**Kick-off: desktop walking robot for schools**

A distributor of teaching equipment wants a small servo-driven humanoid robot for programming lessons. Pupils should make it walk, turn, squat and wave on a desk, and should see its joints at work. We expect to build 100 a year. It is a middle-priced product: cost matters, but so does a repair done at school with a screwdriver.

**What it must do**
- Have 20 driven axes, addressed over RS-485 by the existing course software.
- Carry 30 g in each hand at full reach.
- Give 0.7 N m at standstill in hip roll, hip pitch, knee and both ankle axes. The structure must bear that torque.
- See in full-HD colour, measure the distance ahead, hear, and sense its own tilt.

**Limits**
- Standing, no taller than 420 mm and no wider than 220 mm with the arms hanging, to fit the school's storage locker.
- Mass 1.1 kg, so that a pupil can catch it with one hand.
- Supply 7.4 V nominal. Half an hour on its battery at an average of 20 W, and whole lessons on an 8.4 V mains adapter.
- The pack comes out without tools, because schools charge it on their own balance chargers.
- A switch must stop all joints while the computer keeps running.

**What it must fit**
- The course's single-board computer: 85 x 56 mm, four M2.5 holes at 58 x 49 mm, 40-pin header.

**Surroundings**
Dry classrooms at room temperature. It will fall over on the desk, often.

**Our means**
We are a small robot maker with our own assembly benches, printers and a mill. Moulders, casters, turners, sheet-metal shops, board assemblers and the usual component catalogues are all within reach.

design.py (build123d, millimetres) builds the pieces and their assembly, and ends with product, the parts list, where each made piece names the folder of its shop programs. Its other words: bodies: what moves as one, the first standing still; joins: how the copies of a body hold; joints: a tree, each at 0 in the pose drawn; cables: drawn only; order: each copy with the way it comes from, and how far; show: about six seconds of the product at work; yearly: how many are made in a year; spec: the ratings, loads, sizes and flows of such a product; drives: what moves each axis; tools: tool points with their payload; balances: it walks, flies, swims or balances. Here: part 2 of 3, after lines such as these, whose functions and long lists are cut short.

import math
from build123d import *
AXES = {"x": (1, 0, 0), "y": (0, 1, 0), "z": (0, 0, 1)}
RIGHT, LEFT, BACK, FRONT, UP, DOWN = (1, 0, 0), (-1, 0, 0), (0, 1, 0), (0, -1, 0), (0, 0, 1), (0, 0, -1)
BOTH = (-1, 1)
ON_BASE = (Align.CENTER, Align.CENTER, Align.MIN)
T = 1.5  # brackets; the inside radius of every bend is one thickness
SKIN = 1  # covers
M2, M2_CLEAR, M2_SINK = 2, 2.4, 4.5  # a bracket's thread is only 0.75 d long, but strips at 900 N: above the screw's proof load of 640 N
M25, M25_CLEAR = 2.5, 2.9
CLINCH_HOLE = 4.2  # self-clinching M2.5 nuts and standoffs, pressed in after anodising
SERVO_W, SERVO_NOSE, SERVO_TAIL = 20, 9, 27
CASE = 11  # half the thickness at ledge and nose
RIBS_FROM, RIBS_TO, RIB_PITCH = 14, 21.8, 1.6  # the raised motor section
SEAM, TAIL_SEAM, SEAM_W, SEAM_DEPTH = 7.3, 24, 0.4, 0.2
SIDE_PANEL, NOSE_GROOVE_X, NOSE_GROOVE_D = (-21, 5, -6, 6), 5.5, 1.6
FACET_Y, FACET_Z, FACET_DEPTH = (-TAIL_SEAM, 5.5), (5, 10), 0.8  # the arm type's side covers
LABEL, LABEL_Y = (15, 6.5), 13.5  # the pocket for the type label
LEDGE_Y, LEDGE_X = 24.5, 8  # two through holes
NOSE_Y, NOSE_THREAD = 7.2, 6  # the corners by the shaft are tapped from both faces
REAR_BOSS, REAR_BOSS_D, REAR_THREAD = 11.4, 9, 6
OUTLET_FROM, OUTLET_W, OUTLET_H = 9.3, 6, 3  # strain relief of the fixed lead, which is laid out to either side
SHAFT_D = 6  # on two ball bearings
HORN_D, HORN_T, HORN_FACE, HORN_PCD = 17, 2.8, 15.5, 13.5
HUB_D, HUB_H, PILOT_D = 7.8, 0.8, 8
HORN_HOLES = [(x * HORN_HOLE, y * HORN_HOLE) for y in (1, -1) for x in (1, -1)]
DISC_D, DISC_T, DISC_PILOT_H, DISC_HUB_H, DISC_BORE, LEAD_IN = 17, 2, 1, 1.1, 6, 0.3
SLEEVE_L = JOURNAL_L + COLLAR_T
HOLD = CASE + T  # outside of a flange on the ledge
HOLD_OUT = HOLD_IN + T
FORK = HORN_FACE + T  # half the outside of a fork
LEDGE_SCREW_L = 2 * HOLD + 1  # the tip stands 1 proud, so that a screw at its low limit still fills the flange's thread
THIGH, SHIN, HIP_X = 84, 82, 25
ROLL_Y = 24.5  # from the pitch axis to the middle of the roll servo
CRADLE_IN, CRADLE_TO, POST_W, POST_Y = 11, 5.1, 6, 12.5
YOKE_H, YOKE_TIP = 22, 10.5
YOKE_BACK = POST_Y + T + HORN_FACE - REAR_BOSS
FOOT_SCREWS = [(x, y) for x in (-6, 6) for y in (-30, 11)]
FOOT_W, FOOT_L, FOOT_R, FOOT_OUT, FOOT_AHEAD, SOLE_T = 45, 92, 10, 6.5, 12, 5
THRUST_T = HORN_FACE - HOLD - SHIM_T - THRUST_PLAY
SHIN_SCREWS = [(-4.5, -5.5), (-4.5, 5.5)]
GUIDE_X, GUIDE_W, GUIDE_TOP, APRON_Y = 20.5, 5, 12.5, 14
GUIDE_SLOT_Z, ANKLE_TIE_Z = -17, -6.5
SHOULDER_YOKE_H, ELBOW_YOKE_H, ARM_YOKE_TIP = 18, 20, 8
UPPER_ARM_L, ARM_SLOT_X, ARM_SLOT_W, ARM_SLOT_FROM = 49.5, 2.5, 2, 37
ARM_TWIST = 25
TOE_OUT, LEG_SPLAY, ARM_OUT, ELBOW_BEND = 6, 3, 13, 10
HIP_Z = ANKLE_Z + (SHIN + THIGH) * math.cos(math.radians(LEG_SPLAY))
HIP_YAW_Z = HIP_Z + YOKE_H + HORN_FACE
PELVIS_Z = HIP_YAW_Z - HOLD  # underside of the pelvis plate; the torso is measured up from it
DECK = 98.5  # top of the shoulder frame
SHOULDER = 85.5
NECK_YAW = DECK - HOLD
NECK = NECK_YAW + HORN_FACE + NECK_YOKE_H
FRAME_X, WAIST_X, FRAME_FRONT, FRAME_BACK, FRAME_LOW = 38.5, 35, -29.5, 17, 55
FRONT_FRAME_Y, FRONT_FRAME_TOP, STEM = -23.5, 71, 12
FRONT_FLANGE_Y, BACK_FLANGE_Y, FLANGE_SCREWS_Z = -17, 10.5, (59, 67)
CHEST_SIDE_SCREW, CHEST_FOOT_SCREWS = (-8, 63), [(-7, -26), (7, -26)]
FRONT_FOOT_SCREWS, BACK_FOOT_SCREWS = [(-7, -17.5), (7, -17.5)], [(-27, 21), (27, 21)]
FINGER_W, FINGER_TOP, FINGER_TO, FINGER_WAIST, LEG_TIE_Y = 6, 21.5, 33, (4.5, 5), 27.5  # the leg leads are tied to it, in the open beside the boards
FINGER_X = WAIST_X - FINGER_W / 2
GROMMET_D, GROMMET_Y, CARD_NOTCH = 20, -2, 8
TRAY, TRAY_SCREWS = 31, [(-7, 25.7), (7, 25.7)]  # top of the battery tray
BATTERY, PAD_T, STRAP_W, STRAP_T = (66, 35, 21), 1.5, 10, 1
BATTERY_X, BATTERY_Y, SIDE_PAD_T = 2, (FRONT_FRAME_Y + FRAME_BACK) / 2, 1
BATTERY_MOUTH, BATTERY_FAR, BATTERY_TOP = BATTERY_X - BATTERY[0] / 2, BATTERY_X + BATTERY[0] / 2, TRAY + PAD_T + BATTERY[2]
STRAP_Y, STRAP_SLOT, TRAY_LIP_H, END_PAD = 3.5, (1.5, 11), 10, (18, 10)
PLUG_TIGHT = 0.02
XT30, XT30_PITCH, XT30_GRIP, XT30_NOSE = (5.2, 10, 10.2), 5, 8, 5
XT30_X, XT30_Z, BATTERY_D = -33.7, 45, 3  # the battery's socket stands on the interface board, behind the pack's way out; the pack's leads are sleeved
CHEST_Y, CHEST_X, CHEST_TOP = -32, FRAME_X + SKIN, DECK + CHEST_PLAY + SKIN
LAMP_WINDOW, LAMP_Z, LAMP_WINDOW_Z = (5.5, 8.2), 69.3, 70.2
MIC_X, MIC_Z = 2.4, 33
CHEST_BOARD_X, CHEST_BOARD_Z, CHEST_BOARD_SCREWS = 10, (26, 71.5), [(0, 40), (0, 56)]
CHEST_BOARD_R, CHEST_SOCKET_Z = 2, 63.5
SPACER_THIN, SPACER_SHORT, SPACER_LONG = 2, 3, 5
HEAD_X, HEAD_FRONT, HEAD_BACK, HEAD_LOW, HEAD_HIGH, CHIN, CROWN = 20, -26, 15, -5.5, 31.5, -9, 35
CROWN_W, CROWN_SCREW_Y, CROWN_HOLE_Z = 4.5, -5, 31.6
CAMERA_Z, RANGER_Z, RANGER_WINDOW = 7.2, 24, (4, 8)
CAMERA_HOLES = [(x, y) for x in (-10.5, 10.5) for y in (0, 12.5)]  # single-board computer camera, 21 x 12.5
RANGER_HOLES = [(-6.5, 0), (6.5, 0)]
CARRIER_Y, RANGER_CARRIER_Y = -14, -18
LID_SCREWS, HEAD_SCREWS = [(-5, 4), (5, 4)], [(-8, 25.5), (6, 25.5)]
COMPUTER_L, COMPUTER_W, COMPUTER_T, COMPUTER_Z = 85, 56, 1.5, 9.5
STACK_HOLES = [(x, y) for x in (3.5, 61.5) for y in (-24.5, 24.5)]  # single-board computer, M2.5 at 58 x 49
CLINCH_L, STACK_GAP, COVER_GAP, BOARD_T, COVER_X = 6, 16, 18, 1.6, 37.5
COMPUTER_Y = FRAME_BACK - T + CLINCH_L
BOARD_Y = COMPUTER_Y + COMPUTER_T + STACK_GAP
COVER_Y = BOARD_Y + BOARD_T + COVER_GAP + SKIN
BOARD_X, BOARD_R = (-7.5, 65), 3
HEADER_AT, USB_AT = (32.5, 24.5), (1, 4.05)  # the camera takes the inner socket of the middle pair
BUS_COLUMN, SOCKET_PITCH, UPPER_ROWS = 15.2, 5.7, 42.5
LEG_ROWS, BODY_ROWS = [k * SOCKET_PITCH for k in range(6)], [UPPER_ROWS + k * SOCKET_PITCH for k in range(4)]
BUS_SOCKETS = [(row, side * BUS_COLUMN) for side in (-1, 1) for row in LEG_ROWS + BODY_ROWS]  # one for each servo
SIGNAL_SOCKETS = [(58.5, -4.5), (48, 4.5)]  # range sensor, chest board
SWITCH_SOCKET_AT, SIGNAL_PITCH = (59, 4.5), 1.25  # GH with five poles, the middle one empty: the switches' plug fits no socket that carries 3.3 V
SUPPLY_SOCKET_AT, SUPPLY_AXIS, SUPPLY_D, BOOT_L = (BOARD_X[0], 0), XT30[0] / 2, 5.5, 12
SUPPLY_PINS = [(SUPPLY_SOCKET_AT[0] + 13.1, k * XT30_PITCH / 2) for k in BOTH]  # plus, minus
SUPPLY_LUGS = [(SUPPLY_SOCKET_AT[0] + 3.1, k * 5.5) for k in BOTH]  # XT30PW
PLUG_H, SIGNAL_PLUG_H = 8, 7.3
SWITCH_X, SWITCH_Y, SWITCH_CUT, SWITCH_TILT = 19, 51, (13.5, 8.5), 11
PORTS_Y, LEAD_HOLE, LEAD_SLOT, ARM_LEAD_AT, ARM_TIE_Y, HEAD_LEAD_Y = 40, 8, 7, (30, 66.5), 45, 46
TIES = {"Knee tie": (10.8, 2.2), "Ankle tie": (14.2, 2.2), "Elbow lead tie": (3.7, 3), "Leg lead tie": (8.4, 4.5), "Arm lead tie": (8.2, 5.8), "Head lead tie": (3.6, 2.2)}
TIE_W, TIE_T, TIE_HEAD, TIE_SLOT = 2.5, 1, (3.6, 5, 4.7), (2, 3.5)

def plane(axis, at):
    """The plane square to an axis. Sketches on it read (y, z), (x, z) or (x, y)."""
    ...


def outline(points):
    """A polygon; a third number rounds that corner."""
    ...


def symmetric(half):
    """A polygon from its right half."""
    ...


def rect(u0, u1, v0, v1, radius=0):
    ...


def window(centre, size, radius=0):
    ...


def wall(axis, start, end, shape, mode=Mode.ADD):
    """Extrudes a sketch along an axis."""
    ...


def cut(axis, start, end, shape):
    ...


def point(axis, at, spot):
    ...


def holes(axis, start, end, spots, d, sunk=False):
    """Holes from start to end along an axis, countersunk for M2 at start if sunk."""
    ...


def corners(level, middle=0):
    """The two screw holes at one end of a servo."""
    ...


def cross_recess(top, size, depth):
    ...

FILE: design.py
def servo_case():
    """What the two types share."""
    half = SERVO_W / 2
    with BuildPart(mode=Mode.PRIVATE) as case:
        wall("z", -CASE, CASE, symmetric([(half, SERVO_NOSE, 1.8), (half, -SERVO_TAIL)]))
        chamfer(case.faces().sort_by(Axis.Y)[0].edges(), 0.6)
        wall("z", -HOLD, HOLD, rect(-half, half, -RIBS_TO, -RIBS_FROM))
        with Locations((0, -(RIBS_FROM + RIBS_TO) / 2)):
            with Locations(*[(x * half, 0, z * HOLD) for x in BOTH for z in BOTH]):
                with GridLocations(0, RIB_PITCH, 1, 4):
                    Box(2, RIB_PITCH / 2, 4, mode=Mode.SUBTRACT)
        wall("z", CASE, HOLD, symmetric([(half - 1.5, -RIBS_FROM), (half - 1.5, LABEL[1] / 2 + 0.8 - LABEL_Y, 2.5)]))
        cut("z", HOLD - SEAM_DEPTH, HOLD, window((0, -LABEL_Y), LABEL, 2))
        for s in BOTH:  # the seam at its tail, grooves by the nose corners
            cut("x", s * (half - SEAM_DEPTH), s * half, window((-TAIL_SEAM, 0), (SEAM_W, 2 * CASE)))
            holes("z", CASE, -CASE, [(s * NOSE_GROOVE_X, SERVO_NOSE)], NOSE_GROOVE_D)
        Cylinder(SHAFT_D / 2 + 2, HORN_FACE - HORN_T - 0.2, align=ON_BASE)
        Cylinder(REAR_BOSS_D / 2, REAR_BOSS, align=(Align.CENTER, Align.CENTER, Align.MAX))
        wall("z", -CASE - OUTLET_H, -CASE, rect(-OUTLET_W / 2, OUTLET_W / 2, -RIBS_FROM, -OUTLET_FROM))
        holes("z", HORN_FACE, CASE / 2, [(0, 0)], SHAFT_D + 0.06)
        holes("z", -REAR_BOSS, REAR_THREAD - REAR_BOSS, [(0, 0)], M25)
        holes("z", CASE, -CASE, corners(-LEDGE_Y), 2.2)
        for s in BOTH:
            holes("z", s * CASE, s * (CASE - NOSE_THREAD), corners(NOSE_Y), M2)
    return case.part


def make_leg_servo_case():
    """With seams between its three layers, and a sunk panel in each side."""
    half = SERVO_W / 2
    with BuildPart() as case:
        add(servo_case())
        for s in BOTH:
            cut("z", s * SEAM - SEAM_W / 2, s * SEAM + SEAM_W / 2, rect(-half, half, -SERVO_TAIL, SERVO_NOSE) - rect(SEAM_DEPTH - half, half - SEAM_DEPTH, SEAM_DEPTH - SERVO_TAIL, SERVO_NOSE - SEAM_DEPTH, 1))
            cut("x", s * (half - SEAM_DEPTH), s * half, rect(*SIDE_PANEL, 1))
    return case.part


def make_arm_servo_case():
    """With a cover of three facets on each side, and a seam across its head."""
    half, (crest, foot) = SERVO_W / 2, FACET_Z
    with BuildPart() as case:
        add(servo_case())
        for s in BOTH:
            for k in BOTH:
                cut("y", *FACET_Y, outline([(s * half, k * crest), (s * half, k * foot), (s * (half - FACET_DEPTH), k * foot)]))
            cut("x", s * (half - SEAM_DEPTH), s * half, window((FACET_Y[1], 0), (SEAM_W, 2 * CASE)))
    return case.part


def make_servo_output():
    """Output shaft with its round horn and centre screw."""
    with BuildPart() as output:
        with Locations((0, 0, HORN_FACE - HORN_T)):
            Cylinder(HORN_D / 2, HORN_T, align=ON_BASE)
            Cylinder(HUB_D / 2, HORN_T + HUB_H, align=ON_BASE)
        chamfer(output.faces().sort_by(Axis.Z)[-1].edges(), 0.3)
        with Locations((0, 0, CASE / 2)):
            Cylinder(SHAFT_D / 2, HORN_FACE - CASE / 2, align=ON_BASE)
        with BuildSketch(plane("z", HORN_FACE + HUB_H)):
            Circle(2.9)
            Circle(2.5, mode=Mode.SUBTRACT)
        extrude(amount=-0.6, mode=Mode.SUBTRACT)
        cross_recess(HORN_FACE + HUB_H, 2.8, 0.8)
        holes("z", HORN_FACE, HORN_FACE - HORN_T, HORN_HOLES, M2)
    return output.part


def make_pan_screw(d, length):
    """ISO 7045."""
    head = {M2: 1.6, M25: 2.1}[d]
    with BuildPart() as screw:
        with BuildSketch(Plane.XZ):
            Polygon((0, -length), (0.38 * d, -length), (d / 2, 0.12 * d - length), (d / 2, 0), (d, 0), (d, 0.45 * head), (0.6 * d, head), (0, head), align=None)
        revolve(axis=Axis.Z)
        cross_recess(head, d, head / 2)
    return screw.part


def make_low_screw(length, d=M2):
    """With a head a quarter of its thread high."""
    with BuildPart() as screw:
        Cylinder(d, d / 4, align=ON_BASE)
        Cylinder(d / 2, length, align=(Align.CENTER, Align.CENTER, Align.MAX))
        cross_recess(d / 4, 0.8 * d, 0.7)
    return screw.part


def make_grommet(hole, bore, panel, outside, flange):
    """The panel's outer face is z = 0."""
    with BuildPart() as grommet:
        with Locations((0, 0, flange / 2), (0, 0, -panel - flange / 2)):
            Cylinder(outside / 2, flange)
        fillet(grommet.edges().filter_by(GeomType.CIRCLE), 0.4 * flange)
        with Locations((0, 0, -panel / 2)):
            Cylinder(hole / 2, panel)
        Hole(bore / 2)
        fillet([face.inner_wires()[0].edge() for face in (grommet.faces().sort_by(Axis.Z)[k] for k in (0, -1))], 0.2 * flange)
    return grommet.part


def make_cable_tie(long, short):
    """Closed round a bundle that runs along z, its tail cut off."""
    high, along, wide = TIE_HEAD
    x, y = long / 2, short / 2
    with BuildPart() as tie:
        wall("z", -TIE_W / 2, TIE_W / 2, rect(-x - TIE_T, x + TIE_T, -y - TIE_T, y + TIE_T, TIE_T))
        cut("z", -TIE_W / 2, TIE_W / 2, rect(-x, x, -y, y))
        wall("z", -wide / 2, wide / 2, rect(x, x + high, -y - TIE_T, along - y - TIE_T, 0.4))
    return tie.part


def make_clinch_nut():
    with BuildPart() as nut:
        Cylinder(6.3 / 2, 1.5, align=ON_BASE)
        Cylinder(CLINCH_HOLE / 2, 0.9, align=(Align.CENTER, Align.CENTER, Align.MAX))
        Hole(M25 / 2)
    return nut.part


def make_flat_screw(length):
    """ISO 7046, M2, as it sits in its countersink."""
    head, seat = 3.8 / 2, M2_SINK / 2
    with BuildPart() as screw:
        with BuildSketch(Plane.XZ):
            Polygon((0, -length), (0.8, -length), (M2 / 2, 0.2 - length), (M2 / 2, M2 / 2 - seat), (head, head - seat), (head, 0), (0, 0), align=None)
        revolve(axis=Axis.Z)
        cross_recess(0, M2, 0.9)
    return screw.part


def make_tube(outside, bore, length):
    with BuildPart() as tube:
        Cylinder(outside / 2, length, align=ON_BASE)
        Hole(bore / 2)
    return tube.part


def make_standoff(length):
    """Male-female, M2.5 with a stud of 6."""
    with BuildPart() as standoff:
        with BuildSketch():
            RegularPolygon(2.5, 6, major_radius=False)
        extrude(amount=length)
        Cylinder(M25 / 2, 6, align=(Align.CENTER, Align.CENTER, Align.MAX))
        holes("z", length, length - 7, [(0, 0)], M25)
    return standoff.part


def make_computer():
    """Board with processor, header base, camera socket, video socket and card holder."""
    with BuildPart() as computer:
        wall("z", 0, COMPUTER_T, rect(0, COMPUTER_L, -COMPUTER_W / 2, COMPUTER_W / 2, BOARD_R))
        holes("z", COMPUTER_T, 0, STACK_HOLES, 2.7)
        for x, y, size in ((27, 3, (14, 14, 1.5)), (*HEADER_AT, (51, 5, 2.5)), (45, -16.5, (3, 22, 5.5)), (32, -22, (15, 12, 6)), (10.6, -25, (8, 6, 3)), (58, 6, (8, 8, 1))):
            with Locations((x, y, COMPUTER_T)):
                Box(*size, align=ON_BASE)
        wall("z", -1.3, 0, rect(-2, 12, -6, 6))
    return computer.part


def make_computer_ports():
    """Network socket and two double USB sockets."""
    end = COMPUTER_L + 2
    with BuildPart() as ports:
        wall("z", 0, 1, rect(end - 12, end - 4, -24, 24))
        for y, width, height, depth, mouths in ((-17.8, 16, 13.5, 21, [(1.5, 11.5)]), (1, 13.2, 15.6, 17, [(1.5, 6.6), (9.5, 14.6)]), (19, 13.2, 15.6, 17, [(1.5, 6.6), (9.5, 14.6)])):
            wall("z", 0, height, rect(end - depth, end, y - width / 2, y + width / 2))
            for z0, z1 in mouths:
                cut("x", end - 9, end, rect(y - 6, y + 6, z0, z1))
    return ports.part


def make_camera():
    """Lens on the origin, looking along +z; the socket of its USB lead is on the back."""
    with BuildPart() as camera:
        wall("z", 0, 1, rect(-12.5, 12.5, -9.5, 14.5, 2))
        holes("z", 1, 0, CAMERA_HOLES, 2.2)
        wall("z", 1, 4, rect(-4.25, 4.25, -4.25, 4.25))
        Cylinder(3.5, 5.6, align=ON_BASE)
        holes("z", 5.6, 5.1, [(0, 0)], 2.4)
        wall("z", -3.5, 0, rect(-7, -2, 2.25, 10.25))
    return camera.part


def make_camera_plug():
    """USB-A, angled: its shell goes into the socket toward -z, its lead leaves toward -x."""
    with BuildPart() as plug:
        wall("z", -8.9, 1, window((0, 0), (12 + PLUG_TIGHT, 5.1 + PLUG_TIGHT)))
        wall("y", -3.5, 3.5, rect(-7.5, 7.5, 1, 10, 2))
        with Locations((-7.5, 0, 5.5)):
            Cylinder(2.2, 3, rotation=(0, 90, 0))
    return plug.part


def make_range_sensor():
    """Time-of-flight chip under a hood with two apertures."""
    with BuildPart() as sensor:
        wall("z", 0, 1, rect(-8.4, 8.4, -4.5, 5.5, 1))
        holes("z", 1, 0, RANGER_HOLES, 2.2)
        wall("z", 1, 3.3, rect(-2.6, 2.6, -4.4, 4.4, 0.5))
        holes("z", 3.3, 2.6, [(0, -1.5), (0, 1.5)], 1.8)
    return sensor.part


def make_microphone():
    with BuildPart() as capsule:
        Cylinder(2, 1.5, align=ON_BASE)
        fillet(capsule.edges().group_by(Axis.Z)[-1], 0.25)
        Cylinder(1.3, 1.7, align=ON_BASE)
    return capsule.part


def make_socket(length, width, height):
    """A keyed board socket with its plug pushed home."""
    with BuildPart() as socket:
        Box(length, width, height - 1.5, align=ON_BASE)
        Box(length - 1, width - 0.8, height, align=ON_BASE)
        with Locations((0, width / 2, 2)):
            Box(length / 3, 0.6, height, align=ON_BASE, mode=Mode.SUBTRACT)
    return socket.part


def make_header_socket():
    with BuildPart() as socket:
        Box(50.8, 5, STACK_GAP - 2.5, align=ON_BASE)
    return socket.part


def xt30_outline(inset=0):
    """Keyed by two round corners."""
    x, z = XT30[0] / 2 - inset, XT30[2] / 2 - inset
    return outline([(-x, -z), (x, -z), (x, z, 1.2), (-x, z, 1.2)])


def make_battery_socket():
    """XT30, upright on its board: its mouth on the origin, facing -y."""
    with BuildPart() as socket:
        wall("y", 0, XT30[1], xt30_outline())
        cut("y", 0, XT30_NOSE, xt30_outline(0.6))
    return socket.part


def xt30_plug():
    """The nose, and a ribbed grip toward -y."""
    wall("y", 0, XT30_NOSE, xt30_outline(0.6 - PLUG_TIGHT / 2))
    wall("y", -XT30_GRIP, 0, xt30_outline())
    with Locations(*[(0, -XT30_GRIP / 2, s * XT30[2] / 2) for s in BOTH]):
        with GridLocations(0, 2, 1, 3):
            Box(XT30[0], 0.8, 0.8, mode=Mode.SUBTRACT)


def make_battery_plug():
    """XT30 on the pack's leads."""
    with BuildPart() as plug:
        xt30_plug()
    return plug.part


def make_supply_socket():
    """XT30, lying on its board, which is toward -x, and held by two soldered lugs: its mouth on the origin, facing -y."""
    pins, lugs = (spots[1][0] - SUPPLY_SOCKET_AT[0] for spots in (SUPPLY_PINS, SUPPLY_LUGS))
    with BuildPart() as socket:
        wall("y", 0, XT30[1], xt30_outline())
        wall("y", lugs - 1.5, lugs + 1.5, rect(-SUPPLY_AXIS, 0, -SUPPLY_LUGS[1][1] - 1, SUPPLY_LUGS[1][1] + 1))
        cut("y", 0, XT30_NOSE, xt30_outline(0.6))
        for _, across in SUPPLY_PINS:
            wall("y", XT30[1], pins + 0.8, rect(-SUPPLY_AXIS, 0.8, across - 0.8, across + 0.8))
    return socket.part


def make_supply_plug():
    """XT30 with a boot that grips the lead's sheath."""
    with BuildPart() as plug:
        xt30_plug()
        with BuildSketch(plane("y", -XT30_GRIP)):
            RectangleRounded(XT30[0] + 1.4, XT30[2] + 1.4, 2)
        extrude(amount=BOOT_L / 2)
        with Locations((0, -XT30_GRIP - BOOT_L / 2, 0)):
            Cylinder(SUPPLY_D / 2 + 0.5, BOOT_L, rotation=(90, 0, 0))
    return plug.part


def make_switch_housing():
    """Rocker switch 15 x 10.5; the panel's face is z = 0."""
    long, short = SWITCH_CUT
    with BuildPart() as housing:
        wall("z", 0, 1.5, rect(-7.5, 7.5, -5.25, 5.25, 1))
        wall("z", -10.5, 0, rect(0.15 - long / 2, long / 2 - 0.15, 0.15 - short / 2, short / 2 - 0.15))
        for s in BOTH:  # snap wedges
            wall("y", -1.9, 1.9, outline([(s * (long / 2 - 0.2), -0.8), (s * (long / 2 + 0.55), -2.4), (s * (long / 2 - 0.2), -6.8)]))
        cut("z", -4, 1.5, rect(1.15 - long / 2, long / 2 - 1.15, 0.85 - short / 2, short / 2 - 0.85))
        holes("y", -3.85, 3.85, [(0, 0.75)], 1.3)
        for x in (0, 5):
            wall("z", -16.5, -10.5, rect(x - 0.4, x + 0.4, -1.4, 1.4))
    return housing.part


def make_switch_rocker():
    """Origin: its pivot."""
    radius = SWITCH_CUT[0] / 2 - 1.3
    rise = 1.05 + radius * math.tan(math.radians(SWITCH_TILT))
    with BuildPart() as rocker:
        with BuildSketch(Plane.XZ):
            Circle(radius)
            add(symmetric([(0, 1.05), (radius, rise), (radius, -2)]), mode=Mode.INTERSECT)
        extrude(amount=SWITCH_CUT[1] / 2 - 1, both=True)
        Cylinder(0.6, SWITCH_CUT[1] - 0.9, rotation=(90, 0, 0))
    return rocker.part


def make_battery():
    with BuildPart() as pack:
        Box(*BATTERY, align=ON_BASE)
        fillet(pack.edges().filter_by(Axis.X), 2)
    return pack.part


def make_strap():
    """Through the tray's slots and over the pack. One end lies on the pack across the bay's mouth; the other closes over the pack's two leads."""
    slot, over, low, half = BATTERY_MOUTH - 0.5, XT30_X - BATTERY_D / 2, TRAY - T, (XT30_PITCH + BATTERY_D) / 2
    inside = [(BATTERY_FAR, low), (BATTERY_FAR, BATTERY_TOP), (BATTERY_MOUTH - STRAP_T, BATTERY_TOP), (over, XT30_Z + half), (over, XT30_Z - half), (slot, TRAY + 2), (slot, low)]
    with BuildPart() as strap:
        with BuildSketch(mode=Mode.PRIVATE) as band:
            offset(outline(inside), STRAP_T)
            add(outline(inside), mode=Mode.SUBTRACT)
            add(rect(BATTERY_MOUTH - STRAP_T, BATTERY_MOUTH, TRAY + PAD_T, BATTERY_TOP))
        wall("y", STRAP_Y - STRAP_W / 2, STRAP_Y + STRAP_W / 2, band.sketch)
    return strap.part


# ---------------------------------------------------------------- putting it together
places, bodies, joints, drives, joins, cases = {}, {"torso": []}, [], [], [], {}
SERVOS = {"Leg": {"rated": 0.35, "peak": 0.7, "speed": 545}, "Arm": {"rated": 0.25, "peak": 0.5, "speed": 375}}  # peak: stall; rated: half of it, an estimate


def at(frame, spot=(0, 0, 0)):
    return [round(v, 3) for v in (frame * Pos(*spot)).position]


def way(frame, direction):
    return [round(v, 5) for v in (frame * Pos(*direction)).position - frame.position]


def facing(z, y):
    """A frame with its z and y axes along these directions."""
    return Plane((0, 0, 0), x_dir=Vector(y).cross(Vector(z)), z_dir=z).location


def put(piece, frame, body):
    """Places one more copy of a piece and gives its name."""
    places.setdefault(piece, []).append(frame)
    name = f"{piece}-{len(places[piece])}"
    bodies.setdefault(body, []).append(name)
    return name


def step(names, frame=None, *moves):
    """One step of the order; the moves lead from the place outward, in that frame."""
    names = [names] if isinstance(names, str) else names
    if len(moves) == 1:
        return {"put": names, "from": way(frame, Vector(moves[0]).normalized()), "travel": Vector(moves[0]).length}
    return {"put": names, "path": [way(frame, move) for move in moves]} if moves else {"put": names}


def fit(piece, frame, body, axis, level, spots, out, travel=12):
    """A row of screws, spacers or standoffs that stand at this level and come from the + or - side of an axis."""
    direction = Vector(AXES[axis]) * out
    names = [put(piece, frame * Plane(point(axis, level, spot), z_dir=direction).location, body) for spot in spots]
    return step(names, frame, direction * travel)


def tied(piece, frame, body, spot, along, ahead, anchor=None):
    """A cable tie round leads that run one way, its head ahead; without an anchor it is a stop behind a grommet."""
    name = put(piece, frame * Plane(spot, x_dir=ahead, z_dir=along).location, body)
    if anchor:
        joins.append([name, anchor, "tie"])
    return {"put": [name], "in_place": "tied"}


def servo(kind, joint, horn, tail, case_frame, case_body, horn_frame, horn_body):
    """A servo between two bodies: the names of its case and its output."""
    turn = facing(horn, -Vector(tail))
    unit = [put(f"{kind} servo case", case_frame * turn, case_body), put(f"{kind} servo output", horn_frame * turn, horn_body)]
    drives.append({"joint": joint, "by": unit, **SERVOS[kind]})
    cases[joint] = (case_body, case_frame * turn)
    return unit


def hinge(name, on, moves, frame, axis, low, high, posed=0, **words):
    """low and high count from the straight stance."""
    joints.append({"name": name, "type": "hinge", "on": on, "moves": moves, "at": at(frame), "axis": way(frame, axis), "range": [low - posed, high - posed], **words})


def ledge_screws(frame, body, axis, out, level):
    return fit("Ledge screw", frame, body, axis, out * HOLD, corners(level), out, LEDGE_SCREW_L + 3)


def clamp_ledge(joint, plate, plate_side, head_side):
    """A ledge plate and two long screws on a servo that lies against one wall only."""
    body, frame = cases[joint]
    name = put(plate, frame * Pos(0, 0, CASE if plate_side > 0 else -HOLD), body)
    return [step(name, frame, (0, -10, 0)) if plate == "Nut plate" else step(name, frame, (0, 0, plate_side * 25)), ledge_screws(frame, body, "z", head_side, -LEDGE_Y)]


def nose_screws(joint):
    body, frame = cases[joint]
    return fit("Screw M2x6", frame, body, "z", HOLD, corners(NOSE_Y), 1)


def on_horn(joint, frame, horn, fork_body):
    """Four screws through a yoke's web into an overhung horn."""
    return fit("Flat screw M2x4", frame * facing(horn, BACK), fork_body, "z", FORK, HORN_HOLES, 1, 30)


def idler_disc(frame, horn, tip, fork_body, idler=HORN_FACE):
    """While the fork is empty, the disc's pilot goes into its second leg, and two screws draw it home."""
    seat = frame * facing(horn, tip)
    return [step(put("Idler disc", seat * Pos(0, 0, DISC_T - idler) * Rot(0, 180, 0), fork_body), seat, (0, 0, 8), (0, 25, 0)),
            fit("Flat screw M2x3", seat, fork_body, "z", -idler - T, HORN_HOLES[:2], -1)]


def close_fork(joint, frame, horn, tip, fork_body, idler=HORN_FACE):
    """Two screws into the horn; then sleeve and axle screw go in opposite, through the idler disc."""
    case_body, seat = cases[joint][0], frame * facing(horn, tip)
    outer = idler - HORN_FACE + REAR_BOSS + SLEEVE_L
    return [
        fit("Flat screw M2x4", seat, fork_body, "z", FORK, HORN_HOLES[:2], 1),
        step(put("Idler sleeve", seat * Pos(0, 0, -outer), case_body), seat, (0, 0, -10)),
        fit("Axle screw" if idler == HORN_FACE else "Short axle screw", seat, case_body, "z", -outer, [(0, 0)], -1)]


def block(name, s, frame, pitch_body, roll_frame, roll_body):
    """A roll and a pitch servo between cap and cradle."""
    body, ahead = f"{name} block", Pos(0, -ROLL_Y, 0)
    cradle, nut = put("Block cradle", frame, body), fit("Clinch nut", frame, body, "y", POST_Y, [(0, 0)], -1, 5)
    joins.append([*nut["put"], cradle, "press"])
    roll = servo("Leg", f"{name} roll", FRONT, UP, frame * ahead, body, roll_frame * ahead, roll_body)
    pitch = servo("Leg", f"{name} pitch", (s, 0, 0), UP, frame, body, frame, pitch_body)
    return {"group": f"{name} cradle", "steps": [step(cradle), nut]}, {"group": body, "steps": [
        step(put("Block cap", frame, body)),
        step(roll, frame, (0, 0, -15)), *clamp_ledge(f"{name} roll", "Ledge plate", -1, -1),
        step(pitch, frame, (0, 0, -45)), ledge_screws(frame, body, "x", 1, LEDGE_Y),
        step(f"@{name} cradle", frame, (0, 0, -25)),
        nose_screws(f"{name} roll"), *[fit("Screw M2x6", frame, body, "x", k * HOLD, corners(-NOSE_Y)[1:], k) for k in BOTH]]}


HOP = HUB_H + 0.1  # a fork passes over the horn's hub, then settles on it
TORSO = Pos(0, 0, PELVIS_Z)
SIDES = {"right": -1, "left": 1}
frames = {"torso": TORSO}


def leg(side, s):
    """Steps that build a leg aside, that fit its yoke to the torso, and that hang it in."""
    hip, thigh, shin, foot = (f"{side} {link}" for link in ("hip", "thigh", "shin", "foot"))
    ankle, other = f"{side} ankle", next(name for name in SIDES if name != side)
    yaw = Pos(s * HIP_X, 0, HIP_Z) * Rot(0, 0, s * TOE_OUT)
    roll = yaw * Rot(0, -s * LEG_SPLAY, 0)
    knee = roll * Pos(0, 0, -THIGH)
    low = knee * Pos(0, 0, -SHIN)
    flat = low * Rot(0, s * LEG_SPLAY, 0)
    over, ahead, floor, out = Rot(180, 0, 0), Pos(0, -ROLL_Y, 0), flat * Pos(0, 0, -YOKE_H - T), (s, 0, 0)
    frames.update({hip: yaw, f"{hip} block": roll, thigh: roll, shin: knee, f"{ankle} block": low, foot: flat})
    hinge(f"{hip} yaw", "torso", hip, yaw, (0, 0, s), -45, 45, TOE_OUT, after={f"{other} hip yaw": -25, f"{other} hip roll": 20})
    hinge(f"{hip} roll", hip, f"{hip} block", yaw, (0, -s, 0), -15, 60, LEG_SPLAY, after={f"{other} hip roll": 20, f"{side} shoulder roll": 80})
    hinge(f"{hip} pitch", f"{hip} block", thigh, roll, LEFT, -30, 100)
    hinge(f"{side} knee", thigh, shin, knee, RIGHT, 0, 130)
    hinge(f"{ankle} pitch", shin, f"{ankle} block", low, LEFT, -60, 60)
    hinge(f"{ankle} roll", f"{ankle} block", foot, low, (0, s, 0), -30, 30, LEG_SPLAY)
    holder, plate = put(f"{side.title()} knee holder", knee, shin), put(f"{side.title()} foot plate", floor, foot)
    sole = put("Sole", floor * Pos(s * FOOT_OUT, -FOOT_AHEAD, -SOLE_T), foot)
    joins.append([sole, plate, "glue"])
    ankle_roll, hip_roll = (flat * ahead, FRONT, UP, foot, ROLL_Y + YOKE_BACK), (yaw * over * ahead, FRONT, UP, hip, ROLL_Y + YOKE_BACK)
    ankle_pitch, knee_pitch, hip_pitch = (low, out, DOWN, shin), (knee, out, DOWN, thigh), (roll, out, UP, thigh)
    aside = [
        {"group": thigh, "steps": [step(put("Thigh", roll, thigh)), *idler_disc(*knee_pitch), *idler_disc(*hip_pitch)]},
        {"group": foot, "steps": [
            step(put(f"{side.title()} foot yoke", flat, foot)), *idler_disc(*ankle_roll),
            step(plate, floor, (0, 0, -10)), fit("Flat screw M2x3", floor, foot, "z", 0, FOOT_SCREWS, -1), step(sole, floor, (0, 0, -10))]},
        *block(hip, s, roll * over, thigh, yaw * over, hip),
        *block(ankle, s, low, shin, flat, foot),
        {"group": f"{side} leg", "steps": [
            step(holder),
            step(servo("Leg", f"{side} knee", out, DOWN, knee, shin, knee, thigh), knee, (0, 0, 20)), ledge_screws(knee, shin, "x", s, -LEDGE_Y),
            step(put("Shin", knee * Rot(0, 0, 90 - 90 * s), shin), knee, (0, 0, -10)),
            fit("Screw M2x3", knee, shin, "z", -HOLD_OUT - T, [(s * x, y) for x, y in SHIN_SCREWS], -1, 65),
            *idler_disc(*ankle_pitch), step(f"@{ankle} block", low, (-s * HOP, 0, 0), (0, 55, 0)), *close_fork(f"{ankle} pitch", *ankle_pitch),
            step(f"@{foot}", flat, (0, -HOP, 0), (0, 0, -35)), *close_fork(f"{ankle} roll", *ankle_roll),
            tied("Ankle tie", low, f"{ankle} block", (s * (TIES["Ankle tie"][0] / 2 - POST_W), POST_Y + T / 2, ANKLE_TIE_Z), (0, 0, s), (-s, 0, 0), bodies[f"{ankle} block"][0]),
            step(f"@{thigh}", knee, (s * HOP, 0, 0), (0, 0, 30)), *close_fork(f"{side} knee", *knee_pitch),
            step(f"@{hip} block", roll, (-s * HOP, 0, 0), (0, -55, 0)), *close_fork(f"{hip} pitch", *hip_pitch)]}]
    hang = [
        step(put("Thrust washer", TORSO * Pos(s * HIP_X, 0, -THRUST_T), "torso"), TORSO, (0, 0, -10)),
        step(put("Shim", yaw * Pos(0, 0, YOKE_H), hip), yaw, (0, 0, -10)),
        step(put("Hip yoke", yaw * over, hip), yaw, (0, 0, -10)), on_horn(f"{hip} yaw", yaw * Pos(0, 0, HIP_YAW_Z - HIP_Z), DOWN, hip),
        *idler_disc(*hip_roll), step(f"@{side} leg", yaw, (0, -HOP, 0), (0, 0, -35)), *close_fork(f"{hip} roll", *hip_roll),
        tied("Knee tie", knee, shin, (s * (GUIDE_X - T / 2), (TIE_SLOT[0] + TIES["Knee tie"][0]) / 2, GUIDE_SLOT_Z), (0, 0, -s), BACK, holder)]
    return aside, hang


def arm(side, s):
    """Steps that build an arm aside, and that hang it on the torso."""
    shoulder, upper, fore = f"{side} shoulder", f"{side} upper arm", f"{side} forearm"
    pitch = TORSO * Pos(s * (FRAME_X - HOLD), 0, SHOULDER)
    top = pitch * Pos(s * (HORN_FACE + SHOULDER_YOKE_H), 0, 0)
    roll = top * Rot(0, -s * ARM_OUT, 0)
    elbow = roll * Pos(0, 0, -UPPER_ARM_L - ELBOW_YOKE_H) * Rot(0, 0, -s * ARM_TWIST)
    bent, out = elbow * Rot(-ELBOW_BEND, 0, 0), (s, 0, 0)
    frames.update({shoulder: top, upper: roll, fore: bent})
    hinge(f"{shoulder} pitch", "torso", shoulder, pitch, LEFT, -150, 150)
    hinge(f"{shoulder} roll", shoulder, upper, top, (0, -s, 0), -10, 150, ARM_OUT, after={f"{shoulder} pitch": 90})  # inward only with the arm raised
    hinge(f"{side} elbow", upper, fore, elbow, LEFT, 0, 120, ELBOW_BEND)
    bracket = put("Upper arm", roll, upper)
    aside = [
        {"group": fore, "steps": [
            step(put("Forearm", bent, fore)),
            step(servo("Arm", f"{side} elbow", out, DOWN, bent, fore, elbow, upper), bent, (0, 0, 15)), ledge_screws(bent, fore, "x", 1, -LEDGE_Y)]},
        {"group": f"{side} arm", "steps": [
            step(bracket),
            step(servo("Arm", f"{shoulder} roll", FRONT, DOWN, roll, upper, top, shoulder), roll, (0, 0, 15)), ledge_screws(roll, upper, "y", 1, -LEDGE_Y),
            step(put("Elbow yoke", elbow, upper), elbow, (0, 0, -10)), fit("Flat screw M2x3", elbow, upper, "z", ELBOW_YOKE_H - T, HORN_HOLES, -1, 30),
            *idler_disc(elbow, out, DOWN, upper), step(f"@{fore}", elbow, (-s * HOP, 0, 0), (0, 0, -30)), *close_fork(f"{side} elbow", elbow, out, DOWN, upper)]}]
    hang = [
        step(put("Shoulder yoke", top * facing((-s, 0, 0), UP), shoulder), top, (s * 10, 0, 0)), on_horn(f"{shoulder} pitch", pitch, out, shoulder),
        *idler_disc(top, FRONT, out, shoulder), step(f"@{side} arm", top, (0, HOP, 0), (s * 30, 0, 0)), *close_fork(f"{shoulder} roll", top, FRONT, out, shoulder),
        tied("Elbow lead tie", roll, upper, (0, CASE + TIES["Elbow lead tie"][0] / 2, -ARM_SLOT_FROM - TIE_W), (0, 0, s), BACK, bracket)]
    return aside, hang

def head():
    """Steps that build the head's core aside, and that fit neck and head."""
    yaw, pitch = TORSO * Pos(0, 0, NECK_YAW), TORSO * Pos(0, 0, NECK)
    frames.update(neck=pitch, head=pitch)
    hinge("neck yaw", "torso", "neck", yaw, UP, -90, 90)
    hinge("neck pitch", "neck", "head", pitch, RIGHT, -30, 30)
    camera, ranger = CARRIER_Y - SPACER_LONG, RANGER_CARRIER_Y - SPACER_SHORT
    camera_holes, ranger_holes = [(x, CAMERA_Z + z) for x, z in CAMERA_HOLES], [(x, RANGER_Z) for x, _ in RANGER_HOLES]
    aside = [{"group": "head core", "steps": [
        step(put("Head bracket", pitch, "head")),
        step(servo("Arm", "neck pitch", LEFT, UP, pitch, "head", pitch, "neck"), pitch, (0, 0, -40)), ledge_screws(pitch, "head", "x", 1, LEDGE_Y),
        fit("Long spacer", pitch, "head", "y", CARRIER_Y, camera_holes, -1),
        step(put("Camera", pitch * Pos(0, camera, CAMERA_Z) * facing(FRONT, UP), "head"), pitch, (0, -10, 0)),
        fit("Camera screw", pitch, "head", "y", camera - 1, camera_holes, -1)]}]
    hang = [
        step(put("Neck yoke", pitch, "neck"), pitch, (0, 0, 10)), on_horn("neck yaw", yaw, UP, "neck"),
        *idler_disc(pitch, LEFT, UP, "neck"), step("@head core", pitch, (HOP, 0, 0), (0, 0, 30)), *close_fork("neck pitch", pitch, LEFT, UP, "neck"),
        step(put("Head lid", pitch, "head"), pitch, (0, 0, 20)), fit("Flat screw M2x3", pitch, "head", "z", HOLD_OUT + T, LID_SCREWS, 1),
        fit("Short spacer", pitch, "head", "y", RANGER_CARRIER_Y, ranger_holes, -1),
        step(put("Range sensor", pitch * Pos(0, ranger, RANGER_Z) * facing(FRONT, UP), "head"), pitch, (0, -10, 0)),
        fit("Screw M2x6", pitch, "head", "y", ranger - 1, ranger_holes, -1),
        fit("Short spacer", pitch, "head", "z", HOLD_OUT + T, [(0, CROWN_SCREW_Y)], 1),
        step(put("Head shell", pitch, "head"), pitch, (0, -45, 0)), fit("Screw M2x6", pitch, "head", "z", CROWN, [(0, CROWN_SCREW_Y)], 1),
        *[fit("Low screw", pitch, "head", "x", s * HEAD_X, HEAD_SCREWS, s) for s in BOTH]]
    return aside, hang


def frame_of_torso():
    """Five servos in the shoulder frame and on the pelvis plate, joined by the front and back frames."""
    pelvis = [step(put("Pelvis plate", TORSO, "torso")), step(put("Pelvis grommet", TORSO * Pos(0, GROMMET_Y, T), "torso"), TORSO, (0, 0, 10))]
    shoulders = [step(put("Shoulder frame", TORSO, "torso"))]
    for side, s in SIDES.items():
        hip, shoulder = Pos(s * HIP_X, 0, HIP_YAW_Z), TORSO * Pos(s * (FRAME_X - HOLD), 0, SHOULDER)
        pelvis += [step(servo("Leg", f"{side} hip yaw", DOWN, FRONT, hip, "torso", hip * Rot(0, 0, s * TOE_OUT), f"{side} hip"), TORSO, (0, 0, 15)),
                   *clamp_ledge(f"{side} hip yaw", "Ledge plate", -1, -1), nose_screws(f"{side} hip yaw")]
        shoulders += [step(servo("Arm", f"{side} shoulder pitch", (s, 0, 0), FRONT, shoulder, "torso", shoulder, f"{side} shoulder"), TORSO, (-s * 7, 0, 0), (0, 0, -45)),
                      *clamp_ledge(f"{side} shoulder pitch", "Nut plate", -1, 1), nose_screws(f"{side} shoulder pitch")]
    neck = TORSO * Pos(0, 0, NECK_YAW)
    shoulders += [step(servo("Arm", "neck yaw", UP, FRONT, neck, "torso", neck, "neck"), TORSO, (0, 0, -50)), *clamp_ledge("neck yaw", "Ledge plate", -1, -1), nose_screws("neck yaw")]
    front, back = put("Front frame", TORSO, "torso"), put("Back frame", TORSO, "torso")
    clinch = fit("Clinch standoff", TORSO, "torso", "y", FRAME_BACK - T, [(across, COMPUTER_Z + up) for up, across in STACK_HOLES], 1)
    joins.extend([name, back, "press"] for name in clinch["put"])
    tray, pad = put("Battery tray", TORSO, "torso"), put("Battery pad", TORSO * Pos(BATTERY_X, BATTERY_Y, TRAY), "torso")
    front_pad, back_pad = (put("Battery side pad", TORSO * Pos(BATTERY_X, y, TRAY + PAD_T + BATTERY[2] / 2) * facing(inward, UP), "torso") for y, inward in ((FRONT_FRAME_Y + T, BACK), (FRAME_BACK - T, FRONT)))
    end_pad = put("Battery end pad", TORSO * Pos(BATTERY_FAR, STRAP_Y - (STRAP_W + END_PAD[0]) / 2, TRAY + STRAP_T + END_PAD[1] / 2) * facing(RIGHT, UP), "torso")
    joins.extend([[pad, tray, "glue"], [end_pad, tray, "glue"], [front_pad, front, "glue"], [back_pad, back, "glue"]])
    return [
        {"group": "tray", "steps": [step(tray), step(pad, TORSO, (0, 0, 10)), step(end_pad, TORSO, (-10, 0, 0))]},
        {"group": "front", "steps": [step(front), step(front_pad, TORSO, (0, 10, 0))]},
        {"group": "back", "steps": [step(back), {**clinch, "from": FRONT}, step(back_pad, TORSO, (0, -10, 0))]},
        {"group": "pelvis", "steps": pelvis}, *shoulders,
        step("@back", TORSO, (0, 20, 0)), *[fit("Flat screw M2x3", TORSO, "torso", "x", s * FRAME_X, [(BACK_FLANGE_Y, z) for z in FLANGE_SCREWS_Z], s) for s in BOTH],
        step("@tray", TORSO, (0, -20, 0)), fit("Flat screw M2x3", TORSO, "torso", "y", FRAME_BACK, TRAY_SCREWS, 1),
        step("@front", TORSO, (0, -25, 0)), fit("Flat screw M2x3", TORSO, "torso", "y", FRONT_FRAME_Y, TRAY_SCREWS, -1),
        *[fit("Flat screw M2x3", TORSO, "torso", "x", s * FRAME_X, [(FRONT_FLANGE_Y, z) for z in FLANGE_SCREWS_Z], s) for s in BOTH],
        step("@pelvis", TORSO, (0, 0, -35)), fit("Screw M2x3", TORSO, "torso", "z", 0, FRONT_FOOT_SCREWS + BACK_FOOT_SCREWS, -1)]


COMPUTER = TORSO * Pos(0, COMPUTER_Y, COMPUTER_Z) * facing(BACK, RIGHT)
BOARD = COMPUTER * Pos(0, 0, COMPUTER_T + STACK_GAP)
CHEST_BOARD = TORSO * Pos(0, FRONT_FRAME_Y - SPACER_THIN, 0) * facing(FRONT, UP)


def soldered(piece, board, frame, spots, level, out=1):
    done = fit(piece, frame, "torso", "z", level, spots, out)
    joins.extend([name, board, "solder"] for name in done["put"])
    return done


def electronics():
    """Steps that fit chest, computer stack and battery; and those that tie the leads and close the back, once the limbs hang and are plugged in."""
    chest_board, board = put("Chest board", CHEST_BOARD, "torso"), put("Interface board", BOARD, "torso")
    chest, backing = put("Chest plate", TORSO, "torso"), put("Chest backing", TORSO, "torso")
    lens = put("Lamp lens", TORSO * Pos(0, CHEST_Y + SKIN, LAMP_WINDOW_Z) * facing(BACK, UP), "torso")
    cover, battery = put("Back cover", TORSO, "torso"), TORSO * Pos(BATTERY_X, BATTERY_Y, TRAY + PAD_T)
    joins.extend([[backing, chest, "glue"], [lens, chest, "glue"], ["Computer ports-1", "Computer-1", "solder"]])
    joins.extend(["Strap-1", held, "tie"] for held in ("Battery-1", "Battery tray-1"))  # the strap closes by hook and loop, and opens again
    mains, pack = BOARD * Pos(*SUPPLY_SOCKET_AT, BOARD_T + SUPPLY_AXIS) * facing(BACK, RIGHT), TORSO * Pos(XT30_X, BOARD_Y - XT30[1], XT30_Z)
    usb = COMPUTER * Pos(COMPUTER_L + 2, USB_AT[0], COMPUTER_T + USB_AT[1]) * facing(RIGHT, UP)
    inlets = [put("Supply socket", mains, "torso"), put("Battery socket", pack, "torso")]
    joins.extend([socket, board, "solder"] for socket in inlets)
    for male, female in (("Supply plug-1", "Supply socket-1"), ("Battery plug-1", "Battery socket-1"), ("Camera plug-1", "Computer ports-1")):
        joins.append([male, female, "press"])  # spring contacts grip the plug, and a hand pulls it out
    switches = []
    for name, s in zip(("power switch", "servo stop"), BOTH):
        panel = TORSO * Pos(s * SWITCH_X, SWITCH_Y, DECK) * facing(UP, (0, s, 0))
        pivot = panel * Pos(0, 0, 0.75)
        unit = [put("Switch housing", panel, "torso"), put("Switch rocker", pivot * Rot(0, SWITCH_TILT, 0), f"{name} rocker")]
        joints.append({"name": name, "type": "hinge", "on": "torso", "moves": f"{name} rocker", "at": at(pivot), "axis": way(pivot, FRONT), "range": [0, 2 * SWITCH_TILT], "holds_by": unit})
        joins.append([unit[0], cover, "snap"])
        switches.append(step(unit, panel, (0, 0, 20)))
    grommets = [fit("Cover grommet", TORSO, "torso", "z", DECK, [(0, HEAD_LEAD_Y)], 1), *[fit("Cover grommet", TORSO, "torso", "x", s * COVER_X, [ARM_LEAD_AT], s) for s in BOTH]]
    posts = fit("Cover standoff", BOARD, "torso", "z", BOARD_T, STACK_HOLES, 1)
    ties = [tied("Head lead tie", TORSO, "torso", (0, HEAD_LEAD_Y, DECK - 5.3), UP, BACK)]
    for s, post, (up, across) in zip(BOTH, posts["put"][2:], STACK_HOLES[2:]):
        ties += [tied("Arm lead tie", TORSO, "torso", (across + s * (TIES["Arm lead tie"][0] - 5) / 2, ARM_TIE_Y, COMPUTER_Z + up), (0, -s, 0), (s, 0, 0), post),
                 tied("Leg lead tie", TORSO, "torso", (s * FINGER_X, LEG_TIE_Y, FINGER_TOP - T + TIES["Leg lead tie"][0] / 2), (0, s, 0), DOWN, "Back frame-1")]
    inside = [
        {"group": "chest electronics", "steps": [
            step(chest_board), soldered("Microphone", chest_board, CHEST_BOARD, [(-MIC_X, MIC_Z), (MIC_X, MIC_Z)], BOARD_T),
            soldered("Signal socket", chest_board, CHEST_BOARD, [(0, CHEST_SOCKET_Z)], 0, -1)]},
        {"group": "chest", "steps": [step(chest), step(lens, TORSO, (0, 10, 0)), step(backing, TORSO, (0, 35, 0))]},
        {"group": "interface", "steps": [
            step(board), soldered("Bus socket", board, BOARD, BUS_SOCKETS, BOARD_T), soldered("Signal socket", board, BOARD, SIGNAL_SOCKETS, BOARD_T),
            soldered("Switch socket", board, BOARD, [SWITCH_SOCKET_AT], BOARD_T),
            step(inlets[0], BOARD, (0, 0, 12)), step(inlets[1], BOARD, (0, 0, -12)), soldered("Header socket", board, BOARD, [HEADER_AT], 0, -1)]},
        fit("Thin spacer", TORSO, "torso", "y", FRONT_FRAME_Y, CHEST_BOARD_SCREWS, -1), step("@chest electronics", TORSO, (0, -15, 0)),
        fit("Screw M2x5", CHEST_BOARD, "torso", "z", BOARD_T, CHEST_BOARD_SCREWS, 1),
        step("@chest", TORSO, (0, -35, 0)), fit("Low screw", TORSO, "torso", "z", -SKIN, CHEST_FOOT_SCREWS, -1),
        *[fit("Low screw", TORSO, "torso", "x", s * CHEST_X, [CHEST_SIDE_SCREW], s) for s in BOTH],
        step([put("Computer", COMPUTER, "torso"), put("Computer ports", COMPUTER * Pos(0, 0, COMPUTER_T), "torso")], COMPUTER, (0, 0, 15)),
        fit("Stack standoff", COMPUTER, "torso", "z", COMPUTER_T, STACK_HOLES, 1), step("@interface", BOARD, (0, 0, 15)), posts,
        step(put("Battery", battery, "torso"), TORSO, (-75, 0, 0)),
        step(put("Battery plug", pack, "torso"), TORSO, (0, -XT30_NOSE - 1, 0), (-15, 0, 0)), {"put": [put("Strap", TORSO, "torso")], "in_place": "tied"}]
    closing = [
        {"group": "cover", "steps": [step(cover), *switches, *[{**grommet, "from": FRONT, "travel": 18} for grommet in grommets]]},
        *ties, step("@cover", TORSO, (0, 45, 0)), fit("Cover screw", BOARD, "torso", "z", BOARD_T + COVER_GAP + SKIN, STACK_HOLES, 1),
        step(put("Camera plug", usb, "torso"), TORSO, (0, 0, 15)), step(put("Supply plug", mains, "torso"), TORSO, (0, 0, -15))]
    return inside, closing


# Every screw goes in with a low-strength threadlocker of a kind that spares plastics.
# A holder comes off the brake up to 0.2 wide or narrow; its web springs to the servo's ledge at 70 MPa. It is drawn as the screws hold it
order, (inside, closing) = frame_of_torso(), electronics()
order += inside
for aside, hang in [leg(*side) for side in SIDES.items()] + [arm(*side) for side in SIDES.items()] + [head()]:
    order += aside + hang
order += closing

# Supply: the 2S pack gives 7.4 V (8.4 V full), up to 36 A, through an XT30 pair and a 15 A time-lag fuse. All twenty servos at rated torque and the system take 13.2 A; the fuse outlasts a stall of some seconds.
#   Its socket stands on the interface board. With the plug pulled and the strap open, the pack slides out past it, to be charged on a balance charger; nothing in the robot charges it.
#   The grey lead brings 8.4 V 30 A from the mains adapter, through a second XT30 pair, a 15 A time-lag fuse and a transistor that opens above 9 V.
#   Each source has an ideal diode (2 milliohms, 0.5 W at 15 A): the higher one feeds the rails, or both do. Behind the pack's diode, its protection board still cuts a charge off.
# System rail 7.4 V 2 A: a transistor that the power switch turns on, softly.
# Servo rail 7.4 V, 22.4 A with all twenty stalled: a second transistor, on only while the system rail is up and the stop switch is closed; the computer can cut it too.
#   It rises at 3 V/ms with 1.2 A of inrush, and is cut in 3 ms.
# 5 V 3 A (converter of 100 % duty, from 5.5 V; with all twenty stalled a pack of 7 V leaves it 5.75 V): computer, by the header, and its USB camera.
# 3.3 V 0.3 A (regulator): RS-485 transceiver and bias, gyro and accelerometer, converter for battery volts and sound, chest board, range sensor.
# Each servo holds its own driver and potentiometer; it has no brake. Stalled on a full pack, it takes 1.6 A in a leg and 0.8 A above.
#   Its fixed lead (7.4 V, ground, A, B; AWG 26, 2.2 A) ends in a 2 A plug on the interface board, where a resettable fuse of its own holds 1.5 A and trips at 3 A.
#   Before the servo is fitted, that lead is cut to its length in LEAD_CUT, from the outlet, and crimped to its plug.
#   These lengths reach at the ends of all ranges; what the stance doesn't need hangs in the loops at hip, shoulder and neck, and none is stowed in the cover.
#   A TVS array (SM712) clamps A and B to ground at the sockets, where the transceiver joins the bus.
# Range sensor and chest board (lamp, microphones) have leads to the interface board with four-pole plugs, 3.3 V and ground on the same poles.
# The two switches share a five-pole plug there: the power switch on poles 1 and 2, the servo stop on 4 and 5.
cables = []
LEAD_CUT = {"hip yaw": 115, "hip roll": 235, "hip pitch": 220, "knee": 380, "ankle pitch": 445, "ankle roll": 415,
            "shoulder pitch": 110, "shoulder roll": 170, "elbow": 275, "neck yaw": 100, "neck pitch": 205}
BUS_D, SIGNAL_D, WIRE_D, BLACK = 2.2, 1.4, 0.9, "#38383c rubber"
BUS_TOP, SIGNAL_TOP = BOARD_Y + BOARD_T + PLUG_H, BOARD_Y + BOARD_T + SIGNAL_PLUG_H
LAY = 2.3  # from lead to lead
LEADS_Y, LANE_X, LANE_Y = COVER_Y - 4.5, FINGER_X - LAY / 2, BOARD_Y + 8  # behind the plugs; the lane beside the boards, and where it begins
OUTLET, PORT = 11.6, 12.7  # where a servo's lead leaves: from its shaft, and from its middle


def run(link, s, *rows):
    """Points on one link: x (outward on side s), y, z and the lead's direction there."""
    return [[link, at(frames[link], (s * x, y, z)), way(frames[link], Vector(s * dx, dy, dz).normalized())] for x, y, z, (dx, dy, dz) in rows]


def lead(*runs, d=BUS_D, finish=BLACK):
    cables.append({"d": d, "finish": finish, "through": sum(runs, [])})


def servo_lead(joint, *runs):
    lead(*runs)
    cables[-1]["length"] = LEAD_CUT[joint]


def plugged(s, row):
    return run("torso", s, (BUS_COLUMN, BUS_TOP, COMPUTER_Z + row, BACK))


def signal(k):
    up, across = SIGNAL_SOCKETS[k]
    return run("torso", 1, (across, SIGNAL_TOP, COMPUTER_Z + up, BACK))


def into_pelvis(s, k):
    """From the k-th leg socket round the boards, over the back frame's finger, where they are tied two wide and three high, and through its notch."""
    out, level = LAY * (k in (0, 3, 5)), FINGER_TOP + (k // 2 + 0.5) * LAY
    rise, wall_y = level - COMPUTER_Z - LEG_ROWS[k], FRAME_BACK - T - BUS_D / 2 - out
    return plugged(s, LEG_ROWS[k]) + run(
        "torso", s, (23, LEADS_Y + out, level - rise / 5, (1, 0, rise / 16)), (LANE_X + out, LANE_Y, level, FRONT), (LANE_X + out, 22, level, FRONT),
        (23, wall_y, level, LEFT), (18, wall_y, level, LEFT))


def leg_leads(side, s):
    """One lead to each servo. Five go down through the pelvis, with a loop ahead of the hip; three go on behind the thigh's web, round the knee, and are tied to its finger."""
    hip, thigh, shin, ankle = (f"{side} {link}" for link in ("hip block", "thigh", "shin", "ankle block"))
    finger, post_x, post_y = GUIDE_X - T / 2, POST_W + BUS_D / 2, POST_Y + T / 2

    def through_pelvis(k, x, y, loop):
        return into_pelvis(s, k) + run("torso", s, (x, y, 6, DOWN), (x, y, -2, DOWN), (x + 0.8, y - 7.5, -loop, (0, -0.6, -1)))

    def down_thigh(k):
        gap = k * LAY
        return (run(thigh, s, (-19 - gap / 3, 11.5 + gap, -19, (0.2, 0.2, -1)), (-16, 12 + gap, -43, DOWN), (-6, 12 + gap, -53, RIGHT), (10, 12 + gap, -53, RIGHT),
                    (19.5 + gap * 0.7, 11 + gap * 0.6, -61, (0.5, -0.4, -1)), (20 + gap, 6.5 + gap / 3, -73, DOWN))
                + run(shin, s, (finger, 6.1 + gap, -14, DOWN), (finger, 6.1 + gap, -20, DOWN)))

    servo_lead("hip yaw", into_pelvis(s, 5), run("torso", s, (11.5, 5.5, 25.3, FRONT), (12, -4.5, 25.3, FRONT), (19, -OUTLET, 25.2, RIGHT), (HIP_X - OUTLET_W / 2, -OUTLET, 25.2, RIGHT)))
    servo_lead("hip roll", through_pelvis(2, 1.4, 2, 11), run(hip, s, (-22.6, 2, 5, (0, 1, -0.3)), (-21, 19, 2.5, (0.1, 1, 0)), (-19, 26.5, 10, UP), (-16, 19.2, 17.2, (0.4, -1, 0)),
                   (-PORT, 11.9, 9, DOWN), (-PORT, 11.9, -3, DOWN), (-OUTLET_W / 2, 11.9, -OUTLET, RIGHT)))
    servo_lead("hip pitch", through_pelvis(1, 4.4, 1, 14), run(hip, s, (-20.2, 1, -4, BACK), (-21, 20, -1.5, BACK), (-17.3, 27, -6.5, (1, 0, -1)), (-PORT, 19, -OUTLET, FRONT), (-PORT, OUTLET_W / 2, -OUTLET, FRONT)))
    servo_lead("knee", through_pelvis(3, 1.4, -3, 16), run(thigh, s, (-22.3, 1, -6.3, BACK)), down_thigh(2),
               run(shin, s, (9, 14, -33, LEFT), (-4, 13.5, -33, LEFT), (-14.6, 13.2, -22, UP), (-PORT - 0.8, 8, -13, (0.15, -1, 0.5)), (-PORT, OUTLET_W / 2, -OUTLET, FRONT)))
    # The two ankle leads pass the ankle's axis outside the shin, and turn in under its round end, where it never sweeps; the pitch lead is then tied to the cradle's post
    servo_lead("ankle pitch", through_pelvis(0, 4.4, -1.6, 15), run(thigh, s, (-19.9, 1, -6.4, BACK)), down_thigh(1), run(shin, s, (finger, 8.4, -31, DOWN), (20.5, 3, -60, (0, -0.1, -1))),
               run(ankle, s, (22, 4, -2, (0, 0.5, -1)), (19.5, 10.5, -9.5, (-0.6, 0.6, -0.5)), (12.5, post_y, -13.2, LEFT), (post_x, post_y, ANKLE_TIE_Z - 1, UP), (post_x, post_y, 4, UP),
                   (0, post_y, OUTLET, LEFT), (-7.5, post_y + 0.4, OUTLET, LEFT), (-PORT - 0.5, 8, OUTLET, FRONT), (-PORT, OUTLET_W / 2, OUTLET, FRONT)))
    servo_lead("ankle roll", through_pelvis(4, 2.9, -5.2, 17), run(thigh, s, (-20.9, 1, -8.7, BACK)), down_thigh(0), run(shin, s, (finger, 6.1, -31, DOWN), (23, -2, -58, (0.1, -0.2, -1))),
               run(ankle, s, (24, -5, -2, (0, -0.6, -1)), (17.5, -11.9, -10, (-1, -0.2, -0.1)), (11.4, -11.9, -3.5, UP), (11.4, -11.9, 4, UP), (OUTLET_W / 2, -11.9, OUTLET, LEFT)))


def arm_leads(side, s):
    """Shoulder pitch, inside the torso. Shoulder roll and elbow: tied to a post, out by the grommet and round a loop behind the shoulder; the elbow has a loop of its own."""
    upper, fore, post = f"{side} upper arm", f"{side} forearm", COMPUTER_Z + STACK_HOLES[-1][0]
    servo_lead("shoulder pitch", plugged(s, BODY_ROWS[0]), run("torso", s, (23, LEADS_Y, 56, (1, 0, 0.5)), (LANE_X, LANE_Y, 59.5, FRONT), (LANE_X, 23, 59.5, FRONT), (26.5, 13, 59.8, (-0.5, -1, 0)), (21, -8, 61, (-1, -1, 0.4)),
                   (FRAME_X - HOLD - PORT, -OUTLET, 72, UP), (FRAME_X - HOLD - PORT, -OUTLET, SHOULDER - OUTLET_W / 2, UP)))

    def round_shoulder(k, row):
        z, wider = (k - 0.5) * LAY, k * LAY
        return plugged(s, row) + run(
            "torso", s, (24, LEADS_Y + 0.8, 64.3 + z, (1, 0, 0.1)), (29.1, ARM_TIE_Y, post - 0.4 + z, (0, -1, 0.1)), (29.8, 37, 68 + z, (0.1, -1, -0.3)),
            (COVER_X - SKIN / 2, ARM_LEAD_AT[0], ARM_LEAD_AT[1] + z, RIGHT), (45.5, 37, 68 + z, (0.1, 1, 0.3)), (46, 45 - wider, 81, UP), (46, 32.5, 94 - wider, FRONT), (45, 20.5 + wider, 82, DOWN))

    servo_lead("shoulder roll", round_shoulder(1, BODY_ROWS[3]), run(upper, s, (-10.5, 15, -OUTLET, (1, -0.6, 0)), (-OUTLET_W / 2, PORT, -OUTLET, RIGHT)))
    servo_lead("elbow", round_shoulder(0, BODY_ROWS[2]), run(upper, s, (-19, 16, -14, (0, -0.3, -1)), (-10, 14, -28, (1, 0, -0.8)), (0, 13.6, -38.2, DOWN), (0, 13.6, -41, DOWN), (-3, 27, -61, (0, 0.3, -1))),
               run(fore, s, (-PORT, 12, -OUTLET, FRONT), (-PORT, OUTLET_W / 2, -OUTLET, FRONT)))


for side, s in SIDES.items():
    leg_leads(side, s)
    arm_leads(side, s)
servo_lead("neck yaw", plugged(-1, BODY_ROWS[1]), run("torso", -1, (23, LEADS_Y, 60, (1, 0, 0.3)), (LANE_X, LANE_Y, 62, FRONT), (LANE_X, 23, 62, FRONT), (26.5, 13, 62.3, (-0.5, -1, 0)),
               (12, -4, 66, (-1, -1, 0.6)), (6.5, -10, 72, (-1, -0.8, 0.7)), (OUTLET_W / 2, -OUTLET, NECK_YAW - PORT, LEFT)))
# Neck pitch, range sensor and camera: each has a free loop behind the head, a fifth longer than its way round the head at either end of the neck's ranges
servo_lead("neck pitch", plugged(1, BODY_ROWS[1]), run("torso", 1, (9, LEADS_Y + 0.5, 62, (-1, 0, 0.8)), (0, LEADS_Y - 1, 76, (0, -0.2, 1)), (0, HEAD_LEAD_Y + 0.7, 90, UP), (0, HEAD_LEAD_Y + 0.7, DECK + 2, UP), (3, 62, 133, UP), (8, 44, 151, FRONT)),
           run("head", 1, (PORT, 18, OUTLET + 1, (0, -1, -0.3)), (PORT, OUTLET_W / 2, OUTLET, FRONT)))
lead(signal(0), run("torso", 1, (-3.5, LEADS_Y - 2.6, 74, UP), (0, HEAD_LEAD_Y - 1.1, 90, UP), (0, HEAD_LEAD_Y - 1.1, DECK + 2, UP), (6, 61, 133, UP), (11.5, 44, 151, FRONT)),
     run("head", 1, (16.3, 18, 13.5, (0, -1, -0.3)), (16.3, 2, 14.5, (0, -1, 0.3)), (15, -15.5, RANGER_Z - 1, (-0.2, -1, 0.4)), (8.4, -21.5, RANGER_Z, LEFT)), d=SIGNAL_D)
lead(run("torso", 1, (USB_AT[0] - 9, COMPUTER_Y + COMPUTER_T + USB_AT[1], COMPUTER_Z + COMPUTER_L + 7.5, LEFT), (-15.5, 34, 107, (0, 1, 0.8)), (-14, 51, 126, UP), (-15, 37, 141, FRONT)),
     run("head", 1, (-16.6, 18, 13.5, (0, -1, -0.3)), (-16.4, -10.6, 13.5, FRONT), (-9.8, -17.2, 13.5, RIGHT), (-7, -17.2, 13.5, RIGHT)))
# Chest board
lead(signal(1), run("torso", 1, (10, LEADS_Y - 2.8, 60.5, (1, 0, 0.2)), (24, LEADS_Y - 2.8, 61.5, RIGHT), (LANE_X, LANE_Y - 1, 62, FRONT), (LANE_X, 23, 62, FRONT), (26.5, 13, 62.3, (-0.5, -1, 0)),
                    (14, -1, 62, (-1, -0.3, 0)), (0, -14, CHEST_SOCKET_Z, FRONT), (0, FRONT_FRAME_Y - SPACER_THIN + SIGNAL_PLUG_H, CHEST_SOCKET_Z, FRONT)), d=SIGNAL_D)
# The switches' wires lie folded in the cover, long enough to lay it beside the robot and reach their plug
for pole, (s, tab) in zip((2, 1, 5, 4), ((s, tab) for s in BOTH for tab in (0, 5))):
    (up, across), gap, y = SWITCH_SOCKET_AT, tab / 5, LEADS_Y + 2.3 - 0.5 * s
    z = COMPUTER_Z + up + (pole - 3) * SIGNAL_PITCH
    lead(run("torso", 1, (across, SIGNAL_TOP, z, BACK), (across, y - 3, z + 4, (0, 0.6, 1))),
         run("torso", s, (-8, y, 79 - gap, LEFT), (-24, y, 79 - gap, LEFT), (-30 - gap, y, 85, UP), (-24, y, 91 + gap, RIGHT), (24, y, 91 + gap, RIGHT), (30 + gap, y, 84, DOWN),
             (26 + gap, SWITCH_Y + 3, 76.5 - gap, (-1, -1, 0)), (SWITCH_X + tab, SWITCH_Y, DECK - 16.5, UP)), d=WIRE_D)
